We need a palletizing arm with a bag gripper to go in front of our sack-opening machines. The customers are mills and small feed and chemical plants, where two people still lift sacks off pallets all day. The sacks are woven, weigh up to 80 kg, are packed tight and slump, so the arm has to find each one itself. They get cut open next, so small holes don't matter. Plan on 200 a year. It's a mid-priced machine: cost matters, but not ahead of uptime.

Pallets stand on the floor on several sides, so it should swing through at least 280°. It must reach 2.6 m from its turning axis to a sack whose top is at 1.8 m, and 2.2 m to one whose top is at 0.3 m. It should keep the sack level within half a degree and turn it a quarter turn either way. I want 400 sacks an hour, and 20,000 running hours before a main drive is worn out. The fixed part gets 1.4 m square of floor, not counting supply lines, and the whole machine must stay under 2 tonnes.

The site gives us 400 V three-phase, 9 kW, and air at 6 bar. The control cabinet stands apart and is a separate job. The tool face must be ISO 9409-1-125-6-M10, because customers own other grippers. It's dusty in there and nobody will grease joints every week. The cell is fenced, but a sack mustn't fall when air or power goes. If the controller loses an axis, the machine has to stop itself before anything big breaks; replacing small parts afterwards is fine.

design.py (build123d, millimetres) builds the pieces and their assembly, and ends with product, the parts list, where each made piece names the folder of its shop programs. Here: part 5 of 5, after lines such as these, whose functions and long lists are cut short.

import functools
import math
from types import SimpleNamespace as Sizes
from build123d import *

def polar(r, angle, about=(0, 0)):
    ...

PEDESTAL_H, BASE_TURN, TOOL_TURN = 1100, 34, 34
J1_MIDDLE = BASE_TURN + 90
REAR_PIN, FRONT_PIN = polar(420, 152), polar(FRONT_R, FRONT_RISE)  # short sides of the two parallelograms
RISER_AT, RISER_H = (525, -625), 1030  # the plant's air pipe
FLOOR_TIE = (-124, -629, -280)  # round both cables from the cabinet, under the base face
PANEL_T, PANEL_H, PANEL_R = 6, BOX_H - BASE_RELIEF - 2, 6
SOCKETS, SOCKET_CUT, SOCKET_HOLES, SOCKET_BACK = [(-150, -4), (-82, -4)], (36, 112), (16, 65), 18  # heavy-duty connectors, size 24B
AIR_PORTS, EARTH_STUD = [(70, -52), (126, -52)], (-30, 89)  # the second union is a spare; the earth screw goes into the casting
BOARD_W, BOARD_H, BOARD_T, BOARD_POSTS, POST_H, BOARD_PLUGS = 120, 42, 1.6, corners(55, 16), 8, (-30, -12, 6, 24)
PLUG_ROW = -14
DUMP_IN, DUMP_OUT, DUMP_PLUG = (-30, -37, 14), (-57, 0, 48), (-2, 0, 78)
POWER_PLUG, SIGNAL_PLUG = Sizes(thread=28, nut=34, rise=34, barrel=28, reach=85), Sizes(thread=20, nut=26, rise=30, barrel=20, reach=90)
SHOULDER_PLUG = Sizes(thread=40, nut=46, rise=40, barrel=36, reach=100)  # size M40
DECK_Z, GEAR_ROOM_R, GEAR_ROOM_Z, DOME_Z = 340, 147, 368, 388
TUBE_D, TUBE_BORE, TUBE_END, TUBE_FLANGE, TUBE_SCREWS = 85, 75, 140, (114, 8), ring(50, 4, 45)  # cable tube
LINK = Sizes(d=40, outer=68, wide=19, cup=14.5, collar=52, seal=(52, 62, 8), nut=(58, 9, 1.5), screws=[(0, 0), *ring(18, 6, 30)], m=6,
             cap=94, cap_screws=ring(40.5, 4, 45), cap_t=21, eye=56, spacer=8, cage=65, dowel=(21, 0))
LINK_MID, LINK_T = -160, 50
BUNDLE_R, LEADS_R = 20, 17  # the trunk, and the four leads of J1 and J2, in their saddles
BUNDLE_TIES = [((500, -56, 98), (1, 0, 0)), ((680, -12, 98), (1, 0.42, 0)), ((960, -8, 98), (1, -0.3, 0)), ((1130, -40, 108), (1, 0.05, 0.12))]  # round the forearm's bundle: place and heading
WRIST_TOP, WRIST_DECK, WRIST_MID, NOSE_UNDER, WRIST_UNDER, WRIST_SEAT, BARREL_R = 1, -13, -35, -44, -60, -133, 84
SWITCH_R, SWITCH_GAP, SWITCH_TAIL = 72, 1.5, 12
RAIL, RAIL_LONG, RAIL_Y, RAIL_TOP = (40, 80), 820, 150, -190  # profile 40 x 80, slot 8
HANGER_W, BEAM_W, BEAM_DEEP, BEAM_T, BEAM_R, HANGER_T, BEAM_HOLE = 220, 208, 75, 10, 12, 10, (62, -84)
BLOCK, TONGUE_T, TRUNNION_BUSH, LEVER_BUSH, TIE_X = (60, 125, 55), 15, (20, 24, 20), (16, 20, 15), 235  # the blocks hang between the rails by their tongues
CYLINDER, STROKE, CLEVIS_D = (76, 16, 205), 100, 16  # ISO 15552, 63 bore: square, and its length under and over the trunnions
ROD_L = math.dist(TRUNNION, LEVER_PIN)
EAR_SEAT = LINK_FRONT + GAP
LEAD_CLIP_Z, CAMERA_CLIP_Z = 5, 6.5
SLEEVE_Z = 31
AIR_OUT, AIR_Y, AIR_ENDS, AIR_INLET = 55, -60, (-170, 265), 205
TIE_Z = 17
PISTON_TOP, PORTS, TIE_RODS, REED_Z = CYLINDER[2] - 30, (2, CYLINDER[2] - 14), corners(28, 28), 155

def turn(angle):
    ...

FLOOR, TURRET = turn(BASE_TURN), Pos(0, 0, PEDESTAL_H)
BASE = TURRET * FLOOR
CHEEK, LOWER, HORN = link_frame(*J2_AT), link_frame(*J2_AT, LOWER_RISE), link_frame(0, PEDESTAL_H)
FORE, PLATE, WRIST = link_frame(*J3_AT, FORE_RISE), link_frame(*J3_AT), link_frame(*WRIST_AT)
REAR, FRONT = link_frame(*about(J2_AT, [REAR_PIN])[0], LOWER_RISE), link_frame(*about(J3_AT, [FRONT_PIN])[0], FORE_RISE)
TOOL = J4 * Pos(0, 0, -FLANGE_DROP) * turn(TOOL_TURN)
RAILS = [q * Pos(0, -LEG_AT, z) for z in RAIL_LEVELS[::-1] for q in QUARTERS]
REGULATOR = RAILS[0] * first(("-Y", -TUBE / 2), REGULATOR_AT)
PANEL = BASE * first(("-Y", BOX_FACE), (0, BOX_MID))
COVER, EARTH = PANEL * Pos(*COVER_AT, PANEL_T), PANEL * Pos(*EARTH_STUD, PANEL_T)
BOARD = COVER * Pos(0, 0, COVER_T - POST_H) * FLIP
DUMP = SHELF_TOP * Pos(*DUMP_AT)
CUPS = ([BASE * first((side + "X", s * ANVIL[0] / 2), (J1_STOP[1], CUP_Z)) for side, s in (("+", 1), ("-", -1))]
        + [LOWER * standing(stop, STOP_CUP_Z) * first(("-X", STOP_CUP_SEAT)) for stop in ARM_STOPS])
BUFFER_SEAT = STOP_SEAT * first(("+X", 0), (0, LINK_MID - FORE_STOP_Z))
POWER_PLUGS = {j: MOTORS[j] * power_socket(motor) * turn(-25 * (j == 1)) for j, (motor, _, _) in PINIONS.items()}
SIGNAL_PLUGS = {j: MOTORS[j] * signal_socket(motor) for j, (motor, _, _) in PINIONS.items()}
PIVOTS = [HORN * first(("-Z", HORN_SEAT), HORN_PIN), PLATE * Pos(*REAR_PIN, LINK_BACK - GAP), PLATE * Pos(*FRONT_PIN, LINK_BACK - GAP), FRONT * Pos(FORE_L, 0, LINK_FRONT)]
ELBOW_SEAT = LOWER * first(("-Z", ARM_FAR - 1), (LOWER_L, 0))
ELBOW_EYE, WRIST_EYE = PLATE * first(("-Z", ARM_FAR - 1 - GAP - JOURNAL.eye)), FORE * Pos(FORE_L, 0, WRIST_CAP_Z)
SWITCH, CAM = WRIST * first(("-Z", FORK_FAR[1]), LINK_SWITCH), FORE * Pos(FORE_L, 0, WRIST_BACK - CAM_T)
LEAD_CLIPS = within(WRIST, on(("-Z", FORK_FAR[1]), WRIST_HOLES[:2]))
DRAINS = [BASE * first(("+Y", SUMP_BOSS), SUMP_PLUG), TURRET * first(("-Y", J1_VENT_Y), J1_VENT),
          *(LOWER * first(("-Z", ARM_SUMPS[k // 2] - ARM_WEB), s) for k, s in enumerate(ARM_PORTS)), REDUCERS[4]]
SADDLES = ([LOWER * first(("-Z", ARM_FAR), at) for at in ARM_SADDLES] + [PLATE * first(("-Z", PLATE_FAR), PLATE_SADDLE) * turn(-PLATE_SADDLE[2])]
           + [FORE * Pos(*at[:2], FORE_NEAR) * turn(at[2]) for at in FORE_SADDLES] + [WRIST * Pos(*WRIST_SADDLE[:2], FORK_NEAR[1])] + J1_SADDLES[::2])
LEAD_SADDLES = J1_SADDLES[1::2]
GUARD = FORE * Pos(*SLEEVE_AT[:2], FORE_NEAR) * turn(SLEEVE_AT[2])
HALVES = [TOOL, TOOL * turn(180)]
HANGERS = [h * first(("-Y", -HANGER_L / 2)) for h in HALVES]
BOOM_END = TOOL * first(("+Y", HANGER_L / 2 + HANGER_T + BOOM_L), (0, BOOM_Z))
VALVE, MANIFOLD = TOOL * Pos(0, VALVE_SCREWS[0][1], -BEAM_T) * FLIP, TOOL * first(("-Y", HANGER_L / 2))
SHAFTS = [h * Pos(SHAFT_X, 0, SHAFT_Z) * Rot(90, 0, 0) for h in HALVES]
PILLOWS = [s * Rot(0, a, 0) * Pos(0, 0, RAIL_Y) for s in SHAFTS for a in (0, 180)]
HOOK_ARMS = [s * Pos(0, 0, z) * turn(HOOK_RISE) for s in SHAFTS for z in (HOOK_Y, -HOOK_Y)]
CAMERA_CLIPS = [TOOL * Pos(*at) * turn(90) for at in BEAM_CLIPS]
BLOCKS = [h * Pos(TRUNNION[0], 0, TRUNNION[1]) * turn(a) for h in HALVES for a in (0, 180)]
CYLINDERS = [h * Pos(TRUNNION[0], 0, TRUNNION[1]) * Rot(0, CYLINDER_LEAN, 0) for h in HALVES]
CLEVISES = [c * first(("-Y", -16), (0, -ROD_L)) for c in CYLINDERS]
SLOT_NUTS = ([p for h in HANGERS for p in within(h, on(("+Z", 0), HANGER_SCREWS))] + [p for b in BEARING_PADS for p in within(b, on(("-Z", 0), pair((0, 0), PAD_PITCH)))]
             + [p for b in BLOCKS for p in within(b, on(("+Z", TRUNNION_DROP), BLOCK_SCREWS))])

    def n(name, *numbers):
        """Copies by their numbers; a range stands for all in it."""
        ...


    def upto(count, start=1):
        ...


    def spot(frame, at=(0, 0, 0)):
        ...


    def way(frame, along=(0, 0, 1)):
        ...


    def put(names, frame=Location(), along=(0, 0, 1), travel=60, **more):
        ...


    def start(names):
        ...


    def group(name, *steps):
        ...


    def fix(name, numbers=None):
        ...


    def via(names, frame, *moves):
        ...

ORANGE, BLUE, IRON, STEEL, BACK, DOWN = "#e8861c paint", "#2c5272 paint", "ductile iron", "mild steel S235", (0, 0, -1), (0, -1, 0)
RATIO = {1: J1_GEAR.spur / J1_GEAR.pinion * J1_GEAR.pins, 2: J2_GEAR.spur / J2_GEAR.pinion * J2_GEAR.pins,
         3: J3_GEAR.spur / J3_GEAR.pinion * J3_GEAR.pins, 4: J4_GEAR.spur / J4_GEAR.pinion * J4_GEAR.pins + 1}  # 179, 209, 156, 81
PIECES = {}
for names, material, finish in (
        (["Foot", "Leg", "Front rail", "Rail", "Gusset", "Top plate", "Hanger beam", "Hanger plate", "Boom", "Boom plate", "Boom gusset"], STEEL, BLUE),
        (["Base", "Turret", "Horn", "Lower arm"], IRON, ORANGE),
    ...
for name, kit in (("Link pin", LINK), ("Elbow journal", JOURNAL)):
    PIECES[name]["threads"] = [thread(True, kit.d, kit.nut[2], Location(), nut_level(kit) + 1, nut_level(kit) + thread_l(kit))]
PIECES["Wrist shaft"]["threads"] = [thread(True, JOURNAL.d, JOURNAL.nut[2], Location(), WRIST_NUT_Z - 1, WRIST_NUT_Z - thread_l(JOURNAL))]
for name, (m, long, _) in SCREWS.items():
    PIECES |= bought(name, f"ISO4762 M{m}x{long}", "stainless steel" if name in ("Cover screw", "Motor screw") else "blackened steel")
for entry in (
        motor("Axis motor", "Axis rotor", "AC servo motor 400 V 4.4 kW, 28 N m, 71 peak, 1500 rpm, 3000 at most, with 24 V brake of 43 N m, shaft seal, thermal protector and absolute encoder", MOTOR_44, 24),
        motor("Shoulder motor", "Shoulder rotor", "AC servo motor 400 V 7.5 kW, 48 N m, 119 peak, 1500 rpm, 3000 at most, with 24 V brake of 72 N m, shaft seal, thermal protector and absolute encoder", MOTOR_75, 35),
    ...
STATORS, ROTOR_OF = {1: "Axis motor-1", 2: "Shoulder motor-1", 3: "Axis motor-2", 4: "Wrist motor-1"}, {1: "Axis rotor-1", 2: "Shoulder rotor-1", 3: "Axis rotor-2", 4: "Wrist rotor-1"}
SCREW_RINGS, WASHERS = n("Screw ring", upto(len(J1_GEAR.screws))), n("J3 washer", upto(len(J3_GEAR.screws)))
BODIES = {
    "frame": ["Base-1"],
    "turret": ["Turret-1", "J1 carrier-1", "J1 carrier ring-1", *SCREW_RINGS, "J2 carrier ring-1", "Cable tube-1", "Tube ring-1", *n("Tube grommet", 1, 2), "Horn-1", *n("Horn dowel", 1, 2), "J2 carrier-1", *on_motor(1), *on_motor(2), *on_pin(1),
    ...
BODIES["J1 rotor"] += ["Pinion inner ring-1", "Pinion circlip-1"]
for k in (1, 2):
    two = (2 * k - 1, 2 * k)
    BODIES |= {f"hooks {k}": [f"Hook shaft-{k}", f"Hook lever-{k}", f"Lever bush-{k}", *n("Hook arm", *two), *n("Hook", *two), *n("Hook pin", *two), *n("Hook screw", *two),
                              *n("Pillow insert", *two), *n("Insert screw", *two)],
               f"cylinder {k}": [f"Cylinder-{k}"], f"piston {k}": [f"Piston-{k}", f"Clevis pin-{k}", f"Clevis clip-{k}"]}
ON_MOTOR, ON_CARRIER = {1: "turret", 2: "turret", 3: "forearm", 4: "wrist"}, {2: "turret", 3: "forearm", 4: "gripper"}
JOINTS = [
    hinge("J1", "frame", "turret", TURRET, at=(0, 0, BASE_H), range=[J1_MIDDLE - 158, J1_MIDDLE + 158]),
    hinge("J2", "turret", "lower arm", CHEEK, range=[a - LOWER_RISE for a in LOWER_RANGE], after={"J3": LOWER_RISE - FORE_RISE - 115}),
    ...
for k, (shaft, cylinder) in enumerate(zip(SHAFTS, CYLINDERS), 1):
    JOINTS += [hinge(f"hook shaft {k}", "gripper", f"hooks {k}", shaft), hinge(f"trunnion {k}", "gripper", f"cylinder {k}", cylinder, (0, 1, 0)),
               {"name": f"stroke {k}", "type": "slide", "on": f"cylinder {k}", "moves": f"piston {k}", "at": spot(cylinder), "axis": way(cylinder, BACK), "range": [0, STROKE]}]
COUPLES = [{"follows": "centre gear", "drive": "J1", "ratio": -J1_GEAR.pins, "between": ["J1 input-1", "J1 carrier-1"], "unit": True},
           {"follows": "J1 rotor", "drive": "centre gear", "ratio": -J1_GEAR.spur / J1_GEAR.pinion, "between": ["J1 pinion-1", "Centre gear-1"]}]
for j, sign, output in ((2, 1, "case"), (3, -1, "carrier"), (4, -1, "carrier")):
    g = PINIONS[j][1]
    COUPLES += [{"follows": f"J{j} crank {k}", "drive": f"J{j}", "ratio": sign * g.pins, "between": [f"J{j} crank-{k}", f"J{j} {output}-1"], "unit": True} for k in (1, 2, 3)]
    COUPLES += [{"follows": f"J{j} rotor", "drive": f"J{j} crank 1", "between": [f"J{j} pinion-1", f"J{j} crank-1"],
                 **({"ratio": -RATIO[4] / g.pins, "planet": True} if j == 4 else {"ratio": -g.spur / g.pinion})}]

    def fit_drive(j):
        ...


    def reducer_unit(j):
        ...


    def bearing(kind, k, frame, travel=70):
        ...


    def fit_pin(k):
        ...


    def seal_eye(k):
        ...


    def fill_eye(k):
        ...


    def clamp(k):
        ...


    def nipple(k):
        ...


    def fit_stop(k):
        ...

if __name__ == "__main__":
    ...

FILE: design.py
    def fit_cup(k):
        return [put([f"Crush cup-{k - 2}"], CUPS[k - 1], travel=20) if k > 2 else put([f"Turret cup-{k}"]), fix("Cup screw", upto(1, k))]

    def hook_row(k):
        shaft, a, b = SHAFTS[k - 1], 2 * k - 1, 2 * k
        steps = [start([f"Hook shaft-{k}"]), *(put([name], shaft, (0, 0, side), 200) for name, side in ((f"Hook lever-{k}", 1), (f"Hook arm-{a}", 1), (f"Hook arm-{b}", -1))),
                 put([f"Lever bush-{k}"], shaft, travel=20)]
        for h in (a, b):
            steps += [put([f"Hook-{h}"], HOOK_ARMS[h - 1], DOWN, 45), put([f"Hook pin-{h}"], shaft, (0, 0, 1 if h == a else -1), 28), put([f"Hook screw-{h}"], HOOK_ARMS[h - 1], (1, 0, 0), 15),
                      put([f"Pillow block-{h}", f"Pillow insert-{h}"], PILLOWS[h - 1], travel=50), put([f"Insert screw-{h}"], shaft, DOWN, 12)]
        return [group(f"hook row {k}", *steps),
                *(group(f"block {h}", start([f"Trunnion block-{h}"]), put([f"Trunnion bush-{h}"], BLOCKS[h - 1], DOWN, 25)) for h in (a, b)),
                group(f"actuator {k}", start([f"Cylinder-{k}", f"Piston-{k}"]), *(put([f"@block {h}"], BLOCKS[h - 1], (0, 1, 0), 30) for h in (a, b)))]

    RAIL_NAMES = ["Front rail-1", *n("Rail", upto(7))]
    ORDER = [
        start(n("Foot", upto(4))), put(n("Leg", upto(4))), *(put([name], rail, DOWN, 160) for name, rail in zip(RAIL_NAMES, RAILS)), put(n("Gusset", upto(8))), put(["Top plate-1"]),
        put(n("Floor anchor", upto(8))), put(n("Base dowel", 1, 2)),
        group("base", start(["Base-1"]), put(["Drain plug-1"], DRAINS[0], travel=15), put(["Tube seal-1"], travel=100), *fit_cup(1), *fit_cup(2)),
        put(["@base"]), fix("Base screw"),
        group("J1 reducer", start(["J1 case-1", "J1 carrier-1", "J1 input-1"]), put(["J1 case ring-1"], along=BACK, travel=70), put(["J1 carrier ring-1"], travel=20)),
        put(["@J1 reducer"], travel=90), fix("J1 case screw"), put(["Centre gear-1"]), fix("Centre gear screw"), put(SCREW_RINGS, travel=10),
        group("turret", start(["Turret-1"]), put(n("Horn dowel", 1, 2), travel=20)), put(["@turret"], travel=110), fix("Turret screw"),
        group("cable tube", start(["Cable tube-1"]), put(["Tube ring-1"], along=BACK, travel=250), put(["Tube grommet-1"], along=BACK, travel=30), put(["Tube grommet-2"], travel=30)),
        via(["@cable tube"], TURRET, (0, 0, 270), (0, 350, 0)), fix("Tube screw"), nipple(1), nipple(2), put(["Drain plug-2"], DRAINS[1], travel=15), *clamp(8), *clamp(10),
        group("J1 pinion", start(["J1 pinion-1"]), put(["Pinion inner ring-1", "Pinion outer ring-1"], travel=140), put(["Pinion circlip-1"], travel=130)), *fit_drive(1),
        reducer_unit(2), reducer_unit(3),
        group("journal", start(["Elbow journal-1"]), put(["Journal ring-1"], ELBOW_SEAT, BACK, 15)),
        group("lower arm", start(["Lower arm-1"]), put(["@journal"], ELBOW_SEAT, travel=30), fix("Journal screw"), put(n("Drain plug", upto(4, 3)), DRAINS[2], travel=15), *clamp(1), *clamp(2),
              put(["@J2 reducer"], LOWER, travel=90), fix("J2 case screw"), put(["@J3 reducer"], LOWER, travel=110), fix("J3 case screw"), *fit_cup(3), *fit_cup(4), *fit_stop(1), *fit_stop(2)),
        put(["J2 carrier ring-1"], LOWER, BACK, 20), put(["@lower arm"], LOWER, BACK, 120), fix("J2 inner screw"), fix("J2 carrier screw"), *fit_drive(2),
        group("wrist cap", start(["Wrist cap-1"]), put(["Pivot seal-3"], FORE, BACK, 30)),
        group("forearm", start(["Forearm-1"]), put(["J3 carrier ring-1"], FORE, BACK, 45), put(["Pivot seal-2"], FORE, travel=115), bearing("Pivot", 3, FORE, 110), put(["Wrist spacer-1"], FORE, travel=90), bearing("Pivot", 4, FORE, 50),
              put(["@wrist cap"], FORE, travel=25), fix("Cap screw", upto(4, 21)), put(["Seal collar-1"], FORE, BACK, 25), nipple(3), put(["Switch cam-1"], FORE, BACK, 20), fix("Cam screw"),
              put(["Stop dowel-1"], FORE, BACK, 25), put(["Stop block-1"], FORE, BACK), fix("Stop screw"), put(["Link buffer-1"], BUFFER_SEAT, travel=25), *fit_stop(3), *fit_stop(4),
              *clamp(4), *clamp(5), put(["Connector sleeve-1"], FORE), fix("Saddle screw", upto(2, 21))),
        put(["@forearm"], FORE), put(WASHERS, FORE, travel=20), fix("J3 carrier screw"), *fit_drive(3),
        reducer_unit(4),
        group("wrist", start(["Wrist housing-1"]), seal_eye(4), nipple(4), put(n("Lead clip", 1, 2), WRIST, BACK, 15), put(["@J4 reducer"], along=BACK, travel=70), fix("J4 case screw"), put(["Tool flange-1"], along=BACK, travel=20),
              fix("Flange screw"), put(["Tool dowel-1"], along=BACK, travel=20), put(["Media block-1"]), fix("Nose screw"), *clamp(6)),
        put(["@wrist"], FORE, (1, 0, 0), 160), put(["Wrist shaft-1"], WRIST, travel=245), put(["Pivot nut-2"], WRIST, BACK, 25), put(["Shaft screw-1"], WRIST, (-1, 0, 0), 25),
        put(["Link switch-1"], SWITCH, travel=65), *fit_drive(4),
        *(group(f"pin {k}", start([f"Link pin-{k}"]), put([f"Pin dowel-{k}"], PIVOTS[k - 1], BACK, 10)) for k in upto(4)),
        put(["Horn-1"]), fix("Horn screw"), *fit_pin(1),
        group("rear link", start(["Rear link-1"]), seal_eye(1), seal_eye(2)), put(["@rear link"], REAR, BACK, 80), *fill_eye(1),
        group("front link", start(["Front link-1"]), seal_eye(3), *fit_pin(4)), put(["@front link"], FRONT, BACK, 80), *fill_eye(4),
        group("elbow plate", start(["Elbow plate-1"]), put(["Pivot seal-1"], ELBOW_EYE, travel=80), *fit_pin(2), *fit_pin(3), *clamp(3)), put(["@elbow plate"], PLATE, BACK, 100),
        bearing("Pivot", 1, ELBOW_EYE, 80), put(["Cup spacer-1"], ELBOW_EYE), bearing("Pivot", 2, ELBOW_EYE), put(["Pivot nut-1"], ELBOW_EYE, travel=25), put(["Elbow cap-1"], ELBOW_EYE, travel=30), fix("Cap screw", upto(4, 17)),
        *fill_eye(2), *fill_eye(3),
        group("battery", start(["Battery cover-1"]), put(n("Standoff", upto(4)), COVER, travel=12), put(["Battery board-1"], BOARD, travel=12), fix("Board screw")),
        group("panel", start(["Connector plate-1"]), put(["Harness shelf-1"], PANEL, BACK), *clamp(7), *clamp(9), put(["Dump valve-1"], travel=20), fix("Dump valve screw")),
        put(["@panel"], PANEL, travel=200), fix("Panel screw"), put(n("Air union", 1, 2), PANEL, travel=25), put(n("Socket", 1, 2), PANEL, travel=30),
        put(["Earth lock washer-1"], PANEL, travel=10), put(["Earth lug-1"], PANEL, travel=10), fix("Earth screw"),
        fix("Socket screw"), put(n("Hood", 1, 2), PANEL, travel=30), put(["@battery"], PANEL), fix("Cover screw"), put(["Filter regulator-1", "Regulator knob-1"], REGULATOR), fix("Regulator screw"), put(["Gauge-1"], REGULATOR, travel=15),
    ]
    GRIPPER = [
        start(["Hanger beam-1"]), *(put([f"Hanger plate-{k}"], h) for k, h in enumerate(HANGERS, 1)), put(["Boom-1"], BOOM_END), put(["Boom plate-1"], BOOM_END), put(["Boom gusset-1"]),
        put(["Grommet-1"], travel=12), put(n("Camera clip", 1, 2), travel=15), put(["Valve-1"], along=BACK), fix("Valve screw"), put(["Sensor box-1"], travel=25), fix("Block screw", upto(2)),
        put(["Manifold-1"], MANIFOLD, travel=20), fix("Block screw", upto(2, 3)), put(["Camera-1"], BOOM_END), fix("Camera screw"),
    ]
    for k, half in enumerate(HALVES, 1):
        nuts = [c for c, p in zip(n("Slot nut", upto(24)), SLOT_NUTS) if (half.inverse() * p).position.Y < 0] + n("Cable tie", 1, 2) * (k == 2)
        ORDER += [group(f"rail {k}", start([f"Gripper rail-{k}"]), put(nuts, half, (1, 0, 0), RAIL_LONG + 20)), *hook_row(k)]
        GRIPPER += [put([f"@rail {k}"], along=BACK, travel=90), fix("Hanger screw", upto(4, 4 * k - 3))]
    GRIPPER += [put(n("Bearing pad", upto(4)), along=BACK), fix("Rail screw")]
    for k in (1, 2):
        GRIPPER += [put([f"@hook row {k}"], along=BACK), put(n("Pillow washer", upto(4, 4 * k - 3)), along=BACK, travel=20), fix("Pillow screw", upto(4, 4 * k - 3)),
                    put([f"@actuator {k}"], travel=140), fix("Trunnion screw", upto(4, 4 * k - 3)),
                    put([f"Clevis pin-{k}"], CLEVISES[k - 1], travel=39), put([f"Clevis clip-{k}"], CLEVISES[k - 1], (-1, 0, 0), 22)]
    ORDER += [group("gripper", *GRIPPER), put(["@gripper"], along=BACK, travel=300), fix("Tool screw")]

    # MIG fillet welds on the pedestal, the harness shelf, the hanger and the hook shafts; seals, bushes, dowels and standoffs are pressed in
    JOINS = [[f"Leg-{k}", other, "weld"] for k in upto(4) for other in (f"Foot-{k}", "Top plate-1")]
    JOINS += [[name, f"Leg-{(k + side) % 4 + 1}", "weld"] for k, name in enumerate(RAIL_NAMES) for side in (2, 3)] + [[name, "Top plate-1", "weld"] for name in RAIL_NAMES[:4]]
    JOINS += [[f"Gusset-{k + 1}", f"{other}-{(k // 2 - k % 2) % 4 + 1}", "weld"] for k in range(8) for other in ("Leg", "Foot")]
    JOINS += [[a, b, "weld"] for a, b in (("Hanger plate-1", "Hanger beam-1"), ("Hanger plate-2", "Hanger beam-1"), ("Boom-1", "Hanger plate-2"), ("Boom plate-1", "Boom-1"),
                                          ("Boom gusset-1", "Boom-1"), ("Boom gusset-1", "Hanger plate-2"), ("Harness shelf-1", "Connector plate-1"))]
    JOINS += [[name, f"Hook shaft-{k}", "weld"] for k in (1, 2) for name in (f"Hook lever-{k}", *n("Hook arm", 2 * k - 1, 2 * k))]
    JOINS += [[c, "Gripper rail-2", "clamp"] for c in n("Cable tie", 1, 2)]
    JOINS += [[a, b, "press"] for a, b in (*zip(n("Link seal", upto(4)), ("Rear link-1", "Rear link-1", "Front link-1", "Wrist housing-1")), ("Tube seal-1", "Base-1"), ("Tool dowel-1", "Tool flange-1"),
                                           *zip(n("Pivot seal", upto(3)), ("Elbow plate-1", "Forearm-1", "Wrist cap-1")), *((c, "Top plate-1") for c in n("Base dowel", 1, 2)),
                                           *((c, "Turret-1") for c in n("Horn dowel", 1, 2)), *zip(n("Hook pin", upto(4)), n("Hook arm", upto(4))),
                                           *zip(n("Trunnion bush", upto(4)) + n("Lever bush", 1, 2), n("Trunnion block", upto(4)) + n("Hook lever", 1, 2)), *((c, "Cable tube-1") for c in n("Tube grommet", 1, 2)),
                                           ("Stop dowel-1", "Forearm-1"), *((c, "Wrist housing-1") for c in n("Lead clip", 1, 2)), *zip(n("Carrier dowel", 1, 2), ("J2 carrier-1", "J3 carrier-1")),
                                           *zip(n("Pin dowel", upto(4)), n("Link pin", upto(4))), ("Pinion inner ring-1", "J1 pinion-1"), *((c, "Battery cover-1") for c in n("Standoff", upto(4))),
                                           *((c, "Hanger beam-1") for c in n("Camera clip", 1, 2)))]

    # ---- Harness. The controller is a cabinet of its own: four servo drives, 24 V supply, I/O and the two-channel stop circuit.
    # 400 V three-phase, 9 kVA, from the drives through connector X1 (Socket-1), each motor with its earth core and its brake pair:
    #   J1 and J3 4G2.5, 17 A, 41 peak; J2 4G6, 26 A, 65 peak; J4 4G1.5, 5.4 A, 14 peak.
    # 24 V 5 A for the four spring-applied brakes, from the drives' brake outputs through X1. The stop buttons and the gate switch cut both.
    # 5 V 0.6 A for the four encoders, from the drives through X2 (Socket-2); 3.6 V from the cell on the battery board keeps their turns.
    # 24 V 1.5 A from the I/O through X2 and the media block to the sensor box: pressure switch, reed switches and camera.
    # 24 V 0.5 A for the air drives, which the stop buttons and the gate switch cut with the motors: one channel of the safety relay feeds the dump valve
    #   through X2, the other the I/O outputs of both coils of the gripper's valve. Either valve alone vents both sides of both cylinders;
    #   the dump valve's spool switch and the pressure switch must report it before a reset. A sack hangs under the shafts of its closed hooks, so it stays on them without air.
    # Gigabit Ethernet (Cat 6A, screened) from the controller's vision port through its own module of X2 and the media block to the camera.
    # The link switch's two channels run through the media block, the signal cable and X2 into the stop circuit.
    # The lines from the media block loop enough for half a turn of J4 each way. The arm works behind a fence: its links and hooks are not guarded.
    # 16 mm2 of bonding from the earth screw in the base. Air at 6 bar: riser, regulator, union, dump valve, media block, valve, manifold, cylinders; no non-return valve traps any.
    def at(body, frame, place, heading):
        return body, Vector(spot(frame, place)), Vector(way(frame, heading))

    def cable(d, finish, *points):
        return {"d": d, "finish": finish, "through": [[body, [round(v, 2) for v in p], [round(v, 3) for v in t]] for body, p, t in points]}

    def strand(path, angle, r):
        """One cable of a round bundle that does not twist."""
        side, out = Vector(0, 0, 1).rotate(Axis((0, 0, 0), path[0][2]), angle), []
        for (body, p, t), (_, _, before) in zip(path, [path[0], *path]):
            side = (side - (before + t) * (side.dot(t) / (1 + before.dot(t)))).normalized()
            out.append((body, p + side * r, t))
        return out

    def plug_end(j, plugs, plug, lead=0):
        return at(ON_MOTOR[j], plugs[j], (plug.reach + lead, 0, plug.rise), (-1, 0, 0))

    def held(body, frame, z=BUNDLE_R, half=14):
        return [at(body, frame, (x, 0, z), (1, 0, 0)) for x in (-half, half)]

    # Both bundles are of torsion cable, rated 360 degrees a metre. Each is clamped on the shelf in the base and on the turret's tray, and nowhere between:
    # it lies in a slack loop under the reducer and runs free through the tube. That is over 0.9 m for J1's +-158 degrees, or under 180 a metre.
    def up_tube(y):
        top = DOME_Z + 12
        lean = math.radians(J1_MIDDLE) * y / (top - TUBE_END)
        return [at("frame", TURRET * turn(J1_MIDDLE), (0, y, TUBE_END - 4), (lean, 0, 1)), at("turret", TURRET, (0, y, top), (lean, 0, 1))]

    LEADS = [*held("frame", LEAD_SADDLES[0], LEADS_R), *(at("frame", BASE, (x, y, 52), (dx, dy, 0)) for x, y, dx, dy in ((70, -152, 1, 0.1), (188, -64, 0, 1), (106, 16, -1, 0))), *up_tube(-19),
             at("turret", TURRET, (58, -90, 482), (0.6, -0.8, 0)), *held("turret", LEAD_SADDLES[1], LEADS_R)]
    TRUNK = [*held("frame", SADDLES[6]), at("frame", BASE, (-175, -80, 54), (0, 1, 0)), at("frame", BASE, (-98, 0, 54), (1, 0, 0)), *up_tube(16),
             at("turret", TURRET, (-3, 95, 476), (-0.1, 1, 0)), *held("turret", SADDLES[7]), at("turret", TURRET, (50, 335, 470), (0.85, 0.15, 0.5)),
             at("lower arm", LOWER, (40, -62, -268), (1, 0.1, 0.12)), *held("lower arm", SADDLES[0]),
             *(at("lower arm", LOWER, (x, -39, z), (1, 0, dz)) for x, z, dz in ((290, -222, 0.2), (420, -160, 0.45), (625, -128, 0), (830, -160, -0.45), (960, -222, -0.2))),
             *held("lower arm", SADDLES[1]), at("elbow plate", PLATE, (10, -135, -275), (1, -0.05, 0)), at("elbow plate", PLATE, (190, -10, -272), (0.4, 0.9, 0)), *held("elbow plate", SADDLES[2]),
             at("elbow plate", PLATE, (165, 330, -252), (-0.55, 0.8, 0.1)), at("elbow plate", PLATE, (60, 412, -208), (-0.8, 0.25, 0.6)), at("elbow plate", PLATE, (18, 412, -118), (0, -0.1, 1)),
             at("forearm", PLATE, (78, 384, -10), (0.75, -0.4, 0.6)), at("forearm", PLATE, (168, 290, 64), (0.5, -0.8, 0.35))]
    TO_ELBOW = len(TRUNK)
    TRUNK += [at("forearm", PLATE, (216, 140, 95), (0.12, -1, 0.03)), *held("forearm", SADDLES[3]), *held("forearm", GUARD, SLEEVE_Z, 70),
              *(at("forearm", FORE, *tie) for tie in BUNDLE_TIES[:2]), *held("forearm", SADDLES[4]),
              *(at("forearm", FORE, *tie) for tie in BUNDLE_TIES[2:]), at("wrist", WRIST, (-40, -2, 133), (1, -0.15, 0)), *held("wrist", SADDLES[5])]
    GREY, BLACK, RED, AIR = "light grey plastic", "black rubber", "red plastic", "#2a6fd6 plastic"

    def trunk(d, finish, place, angle, count, *tail, r=12.6):
        return cable(d, finish, at("frame", PANEL, place, BACK), *strand(TRUNK, angle, r)[:count], *tail)

    def to_turret(d, place, angle, r, *tail):
        return cable(d, GREY, at("frame", PANEL, place, BACK), *strand(LEADS, angle, r), *(at("turret", TURRET, p, t) for p, t in tail[:-1]), tail[-1])

    (X1, Y1), (X2, Y2) = SOCKETS
    PINS = PANEL_T - SOCKET_BACK
    CABLES = [
        to_turret(12, (X1, Y1 - 36, PINS), 180, 9, ((112, -315, 490), (-0.3, 0, 1)), ((80, -295, 575), (-0.45, 0.2, 1)), plug_end(1, POWER_PLUGS, POWER_PLUG)),
        to_turret(7, (X2, Y2 - 10, PINS), 105, 11.7, ((112, -288, 470), (-0.3, 0, 1)), ((92, -235, 620), (0, 0.2, 1)), ((92, -227, 705), (0, 0, 1)), plug_end(1, SIGNAL_PLUGS, SIGNAL_PLUG)),
        to_turret(16, (X1, Y1 - 12, PINS), 0, 6.4, plug_end(2, POWER_PLUGS, SHOULDER_PLUG)),
        to_turret(7, (X2, Y2 - 24, PINS), -105, 11.7, plug_end(2, SIGNAL_PLUGS, SIGNAL_PLUG)),
        trunk(12, GREY, (X1, Y1 + 36, PINS), 0, TO_ELBOW, at("forearm", FORE, (110, 210, 165), (0.2, -0.9, 0.5)), plug_end(3, POWER_PLUGS, POWER_PLUG)),
        trunk(7, GREY, (X2, Y2 + 44, PINS), 300, TO_ELBOW, at("forearm", FORE, (70, 230, 200), (0, -0.7, 0.7)), plug_end(3, SIGNAL_PLUGS, SIGNAL_PLUG)),
        trunk(12, GREY, (X1, Y1 + 12, PINS), 240, None, at("wrist", WRIST, (335, -10, 142), (1, 0, 0)), at("wrist", WRIST, (394, WRIST_TOP + 46, 122), (0, 1, -0.4)), plug_end(4, POWER_PLUGS, POWER_PLUG)),
        trunk(10, GREY, (X2, Y2 + 3, PINS), 180, None, at("wrist", WRIST, (300, 38, 140), (1, 0.3, -0.1)), at("wrist", WRIST, (368, WRIST_TOP + 110, 126), (0, 1, -0.4)), plug_end(4, SIGNAL_PLUGS, SIGNAL_PLUG)),
        trunk(11, BLACK, (X2, Y2 + 16, PINS), 120, None, at("wrist", WRIST, (290, 20, 112), (1, 0, -0.2)), at("wrist", WRIST, (348, WRIST_TOP + 18, 31), BACK)),
        cable(10, GREY, at("frame", PANEL, (*AIR_PORTS[0], PANEL_T - 14), BACK), at("frame", DUMP, DUMP_IN, (0, 1, 0))),
        cable(10, GREY, at("frame", DUMP, DUMP_OUT, (-1, 0, 0)), at("frame", PANEL, (-15, -16, -86), (-1, 0, -0.1)), *strand(TRUNK, 60, 12.6),
              at("wrist", WRIST, (305, 0, 120), (1, 0, -0.2)), at("wrist", WRIST, (374, WRIST_TOP + 16, 31), BACK)),
        cable(5, BLACK, at("frame", DUMP, DUMP_PLUG, (-1, 0, 0)), at("frame", PANEL, (-20, 30, -84), (-1, 0.1, 0.1)), at("frame", PANEL, (X2 + 11, Y2 + 37, PINS), (0, 0, 1))),
        trunk(7, BLACK, (X2, Y2 + 30, PINS), 0, None, at("wrist", WRIST, (298, 8, 102), (1, 0, -0.2)), at("wrist", WRIST, (360, WRIST_TOP + 7, 31), BACK), r=0),
        cable(4, BLACK, at("wrist", SWITCH, (0, 0, SWITCH_TAIL), (0, 0, 1)), at("wrist", SWITCH, (17, 0, SWITCH_TAIL + 17), (1, 0, 0)), *(p for clip in LEAD_CLIPS for p in held("wrist", clip, LEAD_CLIP_Z, 6)),
              at("wrist", WRIST, (328, 40, -80), (0.3, -0.3, 1)), at("wrist", WRIST, (340, WRIST_TOP + 22, -31), (0, 0, 1))),
        *(cable(2.5, BLACK, at("frame", BOARD, (x + 1.25, PLUG_ROW, BOARD_T), (0, 0, 1)), at("frame", PANEL, (0, 4 * k, -70), (-1, -0.5, 0)), at("frame", PANEL, (X2 - 6 + 4 * k, Y2 - 42, PINS), (0, 0, 1)))
          for k, x in enumerate(BOARD_PLUGS)),
        *(cable(d, BLACK, at("frame", PANEL, (x, y, PANEL_T + 102), (0, 0, 1)), at("frame", BASE, (x + s, -640, -20), (0.1, -0.05, -1)), at("frame", BASE, (x + t, -610, -500), (0, 0.05, -1)),
                at("frame", BASE, (x + t + 20, -620, -860), (0.2, -0.2, -1)), at("frame", BASE, (x + 130, -800, d / 2 - PEDESTAL_H), (0.3, -0.7, -0.5))) for d, (x, y), s, t in ((32, SOCKETS[0], 20, -10), (26, SOCKETS[1], -8, -20))),
        cable(7, "green plastic", at("frame", EARTH, (0, -28, 5.5), DOWN), at("frame", BASE, (-32, -470, 60), (-0.1, -1, -1.2)), at("frame", BASE, (-50, -560, -60), (-0.1, -0.2, -1)), at("frame", BASE, (-70, -590, -860), (0, -0.1, -1)), at("frame", BASE, (70, -780, 4 - PEDESTAL_H), (0.3, -0.7, -0.5))),
        cable(10, AIR, at("frame", REGULATOR, (AIR_ENDS[0], AIR_Y, AIR_OUT), (-1, 0, 0)), at("frame", BASE, (0, -545, -70), (0, 0.1, 1)), at("frame", BASE, (50, -505, 45), (0.4, 0.6, 0.6)), at("frame", PANEL, (*AIR_PORTS[0], PANEL_T + 20), BACK)),
        cable(12, AIR, at("frame", REGULATOR, (AIR_INLET, AIR_Y + 30, AIR_OUT), (0, 1, 0)), at("frame", BASE, (410, -550, -10), (0, 0, 1)),
              at("frame", BASE, (466, -586, 62), (1, -0.65, 0)), at("frame", FLOOR, (*RISER_AT, RISER_H + 55), BACK), at("frame", FLOOR, (*RISER_AT, RISER_H), BACK)),
        # The plant's rigid pipe and its ball valve
        *(cable(d, finish, *(at("frame", FLOOR, (*RISER_AT, z), BACK) for z in ends)) for d, finish, ends in ((27, "zinc steel", (RISER_H - 60, 14)), (36, "brass", (RISER_H, RISER_H - 60)))),
        cable(10, BLACK, at("wrist", WRIST, (366, WRIST_TOP, 16), DOWN), at("gripper", TOOL, (140, -160, 60), (0.1, -1, -0.8)),
              *(at("gripper", TOOL, (x, -260, 26), (-1, 0, 0)) for x in (40, -85)), at("gripper", TOOL, (-148, -198, 18), (0, 1, 0)), *(at("gripper", TOOL, (x, -135, 11), (1, 0, 0)) for x in (-85, -25))),
        cable(7, BLACK, at("wrist", WRIST, (380, WRIST_TOP, 20), DOWN), at("gripper", TOOL, (153, -166, 64), (0.1, -1, -0.8)), *(at("gripper", TOOL, (x, -273, 34), (-1, 0, 0)) for x in (40, -20)),
              at("gripper", TOOL, (-84, -200, 40), (0, 1, 0)), at("gripper", TOOL, (-77, -135, 23), (0.1, 1, -0.45)),
              *held("gripper", CAMERA_CLIPS[0], CAMERA_CLIP_Z, 6), at("gripper", TOOL, (-90, 10, 7), (0, 1, 0)), *held("gripper", CAMERA_CLIPS[1], CAMERA_CLIP_Z, 6), at("gripper", TOOL, (-68, 205, 14), (0.2, 1, -0.1)),
              at("gripper", TOOL, (-30, 380, -50), (0.1, 1, 0)), at("gripper", BOOM_END, (-24, -56, 50), (0, 1, 0))),
        cable(10, RED, at("wrist", WRIST, (378, WRIST_TOP, -14), DOWN), *(at("wrist", WRIST, (x, -58 - 7 * k, z), (dx, -0.12, dz)) for k, (x, z) in enumerate(polar(38, 90 - 90 * k, (420, -14)) for k in range(6)) for dx, dz in [polar(1, -90 * k)]),
              at("wrist", WRIST, (462, -135, -70), (0, -1, -0.8)),
              at("gripper", TOOL, (200, 60, -90), (-0.7, 0, -0.7)), at("gripper", TOOL, (95, 90, -128), (-1, 0.2, 0)), at("gripper", VALVE, (32, 0, 50), BACK)),
        *(cable(8, RED, at("gripper", VALVE, (x, 0, 50), (0, 0, 1)), at("gripper", TOOL, (x, 40, -105), (0, -1, -0.1)), at("gripper", TOOL, (x - 10, y, -140), BACK),
                at("gripper", TOOL, (x - 14, y + 50, -182), (0, 1, 0)), at("gripper", MANIFOLD, (x, -140, 22), BACK)) for x, y in ((0, -70), (-24, -30))),
        *(cable(5, BLACK, at("gripper", TOOL, (56 + 7 * s, -135, 22), (0, 0, 1)), at("gripper", TOOL, (59 + 5 * s, -110, 48), (0.1, 1, 0)), at("gripper", TOOL, (BEAM_HOLE[0] + 3 * s, BEAM_HOLE[1], 0), BACK),
                at("gripper", TOOL, (52 + 6 * s, -30, -44), (0, 1, 0)), at("gripper", VALVE, (32 + 10 * s, 30, 30), DOWN)) for s in (1, -1)),  # both coils, and the pressure switch
        cable(6, BLACK, at("gripper", TOOL, (34, -135, 22), (0, 0, 1)), at("gripper", TOOL, (70, -105, 62), (0.7, 0.7, 0)), at("gripper", TOOL, (104, 20, 16), (0, 1, 0)), at("gripper", TOOL, (80, 200, 20), (-0.2, 1, -0.2)),
              at("gripper", TOOL, (10, 380, -50), (-0.1, 1, 0)), at("gripper", BOOM_END, (0, -56, 50), (0, 1, 0))),
    ]

    for place, heading in BUNDLE_TIES:  # flat bands
        band = FORE * Location(Plane(place, z_dir=heading))
        CABLES += [cable(4, "white plastic", *(at("forearm", band, (*polar(BUNDLE_R, a), 0), (*polar(1, a + 90), 0)) for a in range(0, 361, 60)))]

    CABLES += [cable(4, "white plastic", *(at("frame", BASE, (FLOOR_TIE[0] + x, FLOOR_TIE[1] + y, FLOOR_TIE[2]), (*polar(1, a + 90), 0))
                                           for a, side in ((-90, 1), (0, 1), (90, 1), (90, -1), (180, -1), (270, -1), (270, 1)) for x, y in [polar(18, a, (24 * side, 0))]))]

    def tied(s, y, z):
        """From the middle of the gripper through the tie on its far rail."""
        return [at("gripper", TOOL, (160 * s, 80 + y, RAIL_TOP + TIE_Z + 10 + z), (0.1 * s, 1, -0.2)), at("gripper", TOOL, (TIE_X * s, RAIL_Y + y, RAIL_TOP + TIE_Z + z), (s, 0, 0))]

    for k, (cylinder, s) in enumerate(zip(CYLINDERS, (1, -1)), 1):
        CABLES += [cable(8, AIR, at("gripper", MANIFOLD, (55 * s, level, 11), (s, 0, 0)), tied(s, 2, (level + 140) * 0.55)[1], at("gripper", TOOL, (335 * s, 145, level + 20), (s, -0.2, 0.3)),
                         at(f"cylinder {k}", cylinder, (105, 60 * s, mid), (0.3, -s, (port - mid) / 90)), at(f"cylinder {k}", cylinder, (54, 0, port), (-1, 0, 0))) for level, mid, port in zip((-148, -132), (66, 152), PORTS)]
        CABLES += [cable(4, BLACK, at("gripper", TOOL, (10 + 8 * s, -135, 22), (0, 0, 1)), at("gripper", TOOL, (10 + 60 * s, -130, 72), (s, 0.1, 0)), at("gripper", TOOL, (150 * s, -70, -10), (0.2 * s, 0.6, -1)),
                         *tied(s, -6, 0), at("gripper", TOOL, (285 * s, 110, -115), (0.1 * s, -1, 0.8)),
                         at(f"cylinder {k}", cylinder, (-40, 0, REED_Z), (1, 0, 0)))]

    product = {
        "name": "Four-axis sack depalletizing arm with hook gripper",
        "yearly": 200,
        "pieces": PIECES,
        "bodies": BODIES,
        "joins": JOINS,
        "joints": JOINTS,
        "loops": [{"between": ["rear link", "elbow plate"], "at": spot(PLATE, (*REAR_PIN, LINK_MID)), "axis": way(PLATE)},
                  {"between": ["front link", "wrist"], "at": spot(WRIST, (*FRONT_PIN, EAR_SEAT + LINK.eye / 2)), "axis": way(WRIST)},
                  *({"between": [f"hooks {k}", f"piston {k}"], "at": spot(c, (0, 0, -ROD_L)), "axis": way(c, (0, 1, 0))} for k, c in enumerate(CYLINDERS, 1))],
        "couples": COUPLES,
        "stops": [{"joint": f"stroke {k}", "at": at, "between": [f"Piston-{k}", f"Cylinder-{k}"]} for k in (1, 2) for at in (0, STROKE)],
        # Each torque is the lesser of the reducer's at 15 rpm and of motor x ratio x 0.8; the drives limit the motors to the peaks.
        # The shoulder has no balancer and its hub takes no larger reducer, so forearm, elbow plate, links and wrist are of aluminium.
        # Full reach and load ask 7160 N m of J2: over the reducer's rating, under the motor's lasting 8000, and under half of the brake's 15000.
        # A far pick of 80 kg every 7.4 s turns the reducer at a mean of 2 rpm under a mean of 6060 N m: a life of 6000 h x 15 / 2 x (4900 / 6060) ^ (10 / 3) = 22000 h.
        "drives": [*({"joint": f"J{j}", "by": [STATORS[j], ROTOR_OF[j]], "rated": rated, "peak": peak, "speed": round(18000 / RATIO[j]), "brake": True}
                     for j, rated, peak in ((1, 3900, 9800), (2, 4900, 12250), (3, 3490, 8800), (4, 412, 1029))),
                   *({"joint": f"stroke {k}", "by": [f"Cylinder-{k}", f"Piston-{k}"], "rated": 1680, "peak": 1870, "speed": 300} for k in (1, 2))],
        "tools": [{"on": "Tool flange-1", "at": spot(TOOL), "payload_kg": 80}],  # with the gripper that is drawn, about 140 kg on the flange
        "cables": CABLES,
        "order": ORDER,
        "show": [{"move": {"J2": -6, "J3": -8}, "seconds": 0.8}, {"move": {"stroke 1": STROKE, "stroke 2": STROKE}, "seconds": 0.5},
                 {"move": {"J2": 38, "J3": -22}, "seconds": 1.1}, {"move": {"J1": 120, "J4": -110}, "seconds": 1.9},
                 {"move": {"J2": 22, "J3": -42}, "seconds": 0.7}, {"move": {"stroke 1": 0, "stroke 2": 0}, "seconds": 0.5},
                 {"move": {"J1": 0, "J2": 0, "J3": 0, "J4": 0}, "seconds": 1.9}],
        "carries": [{"on": n("Hook", upto(4)), "newtons": 785}],
        "stands": False,
        "mounted": n("Floor anchor", upto(8)) + n("Foot", upto(4)),
        "spec": {"grams": 1620000, "volts": 400, "watts": 9000,
                 "work": [{"drive": "stroke 1", "by": "fluid", "out": "hook shaft 1", "travel": 63, "newtons": 90000, "rated": 1870}]},
    }
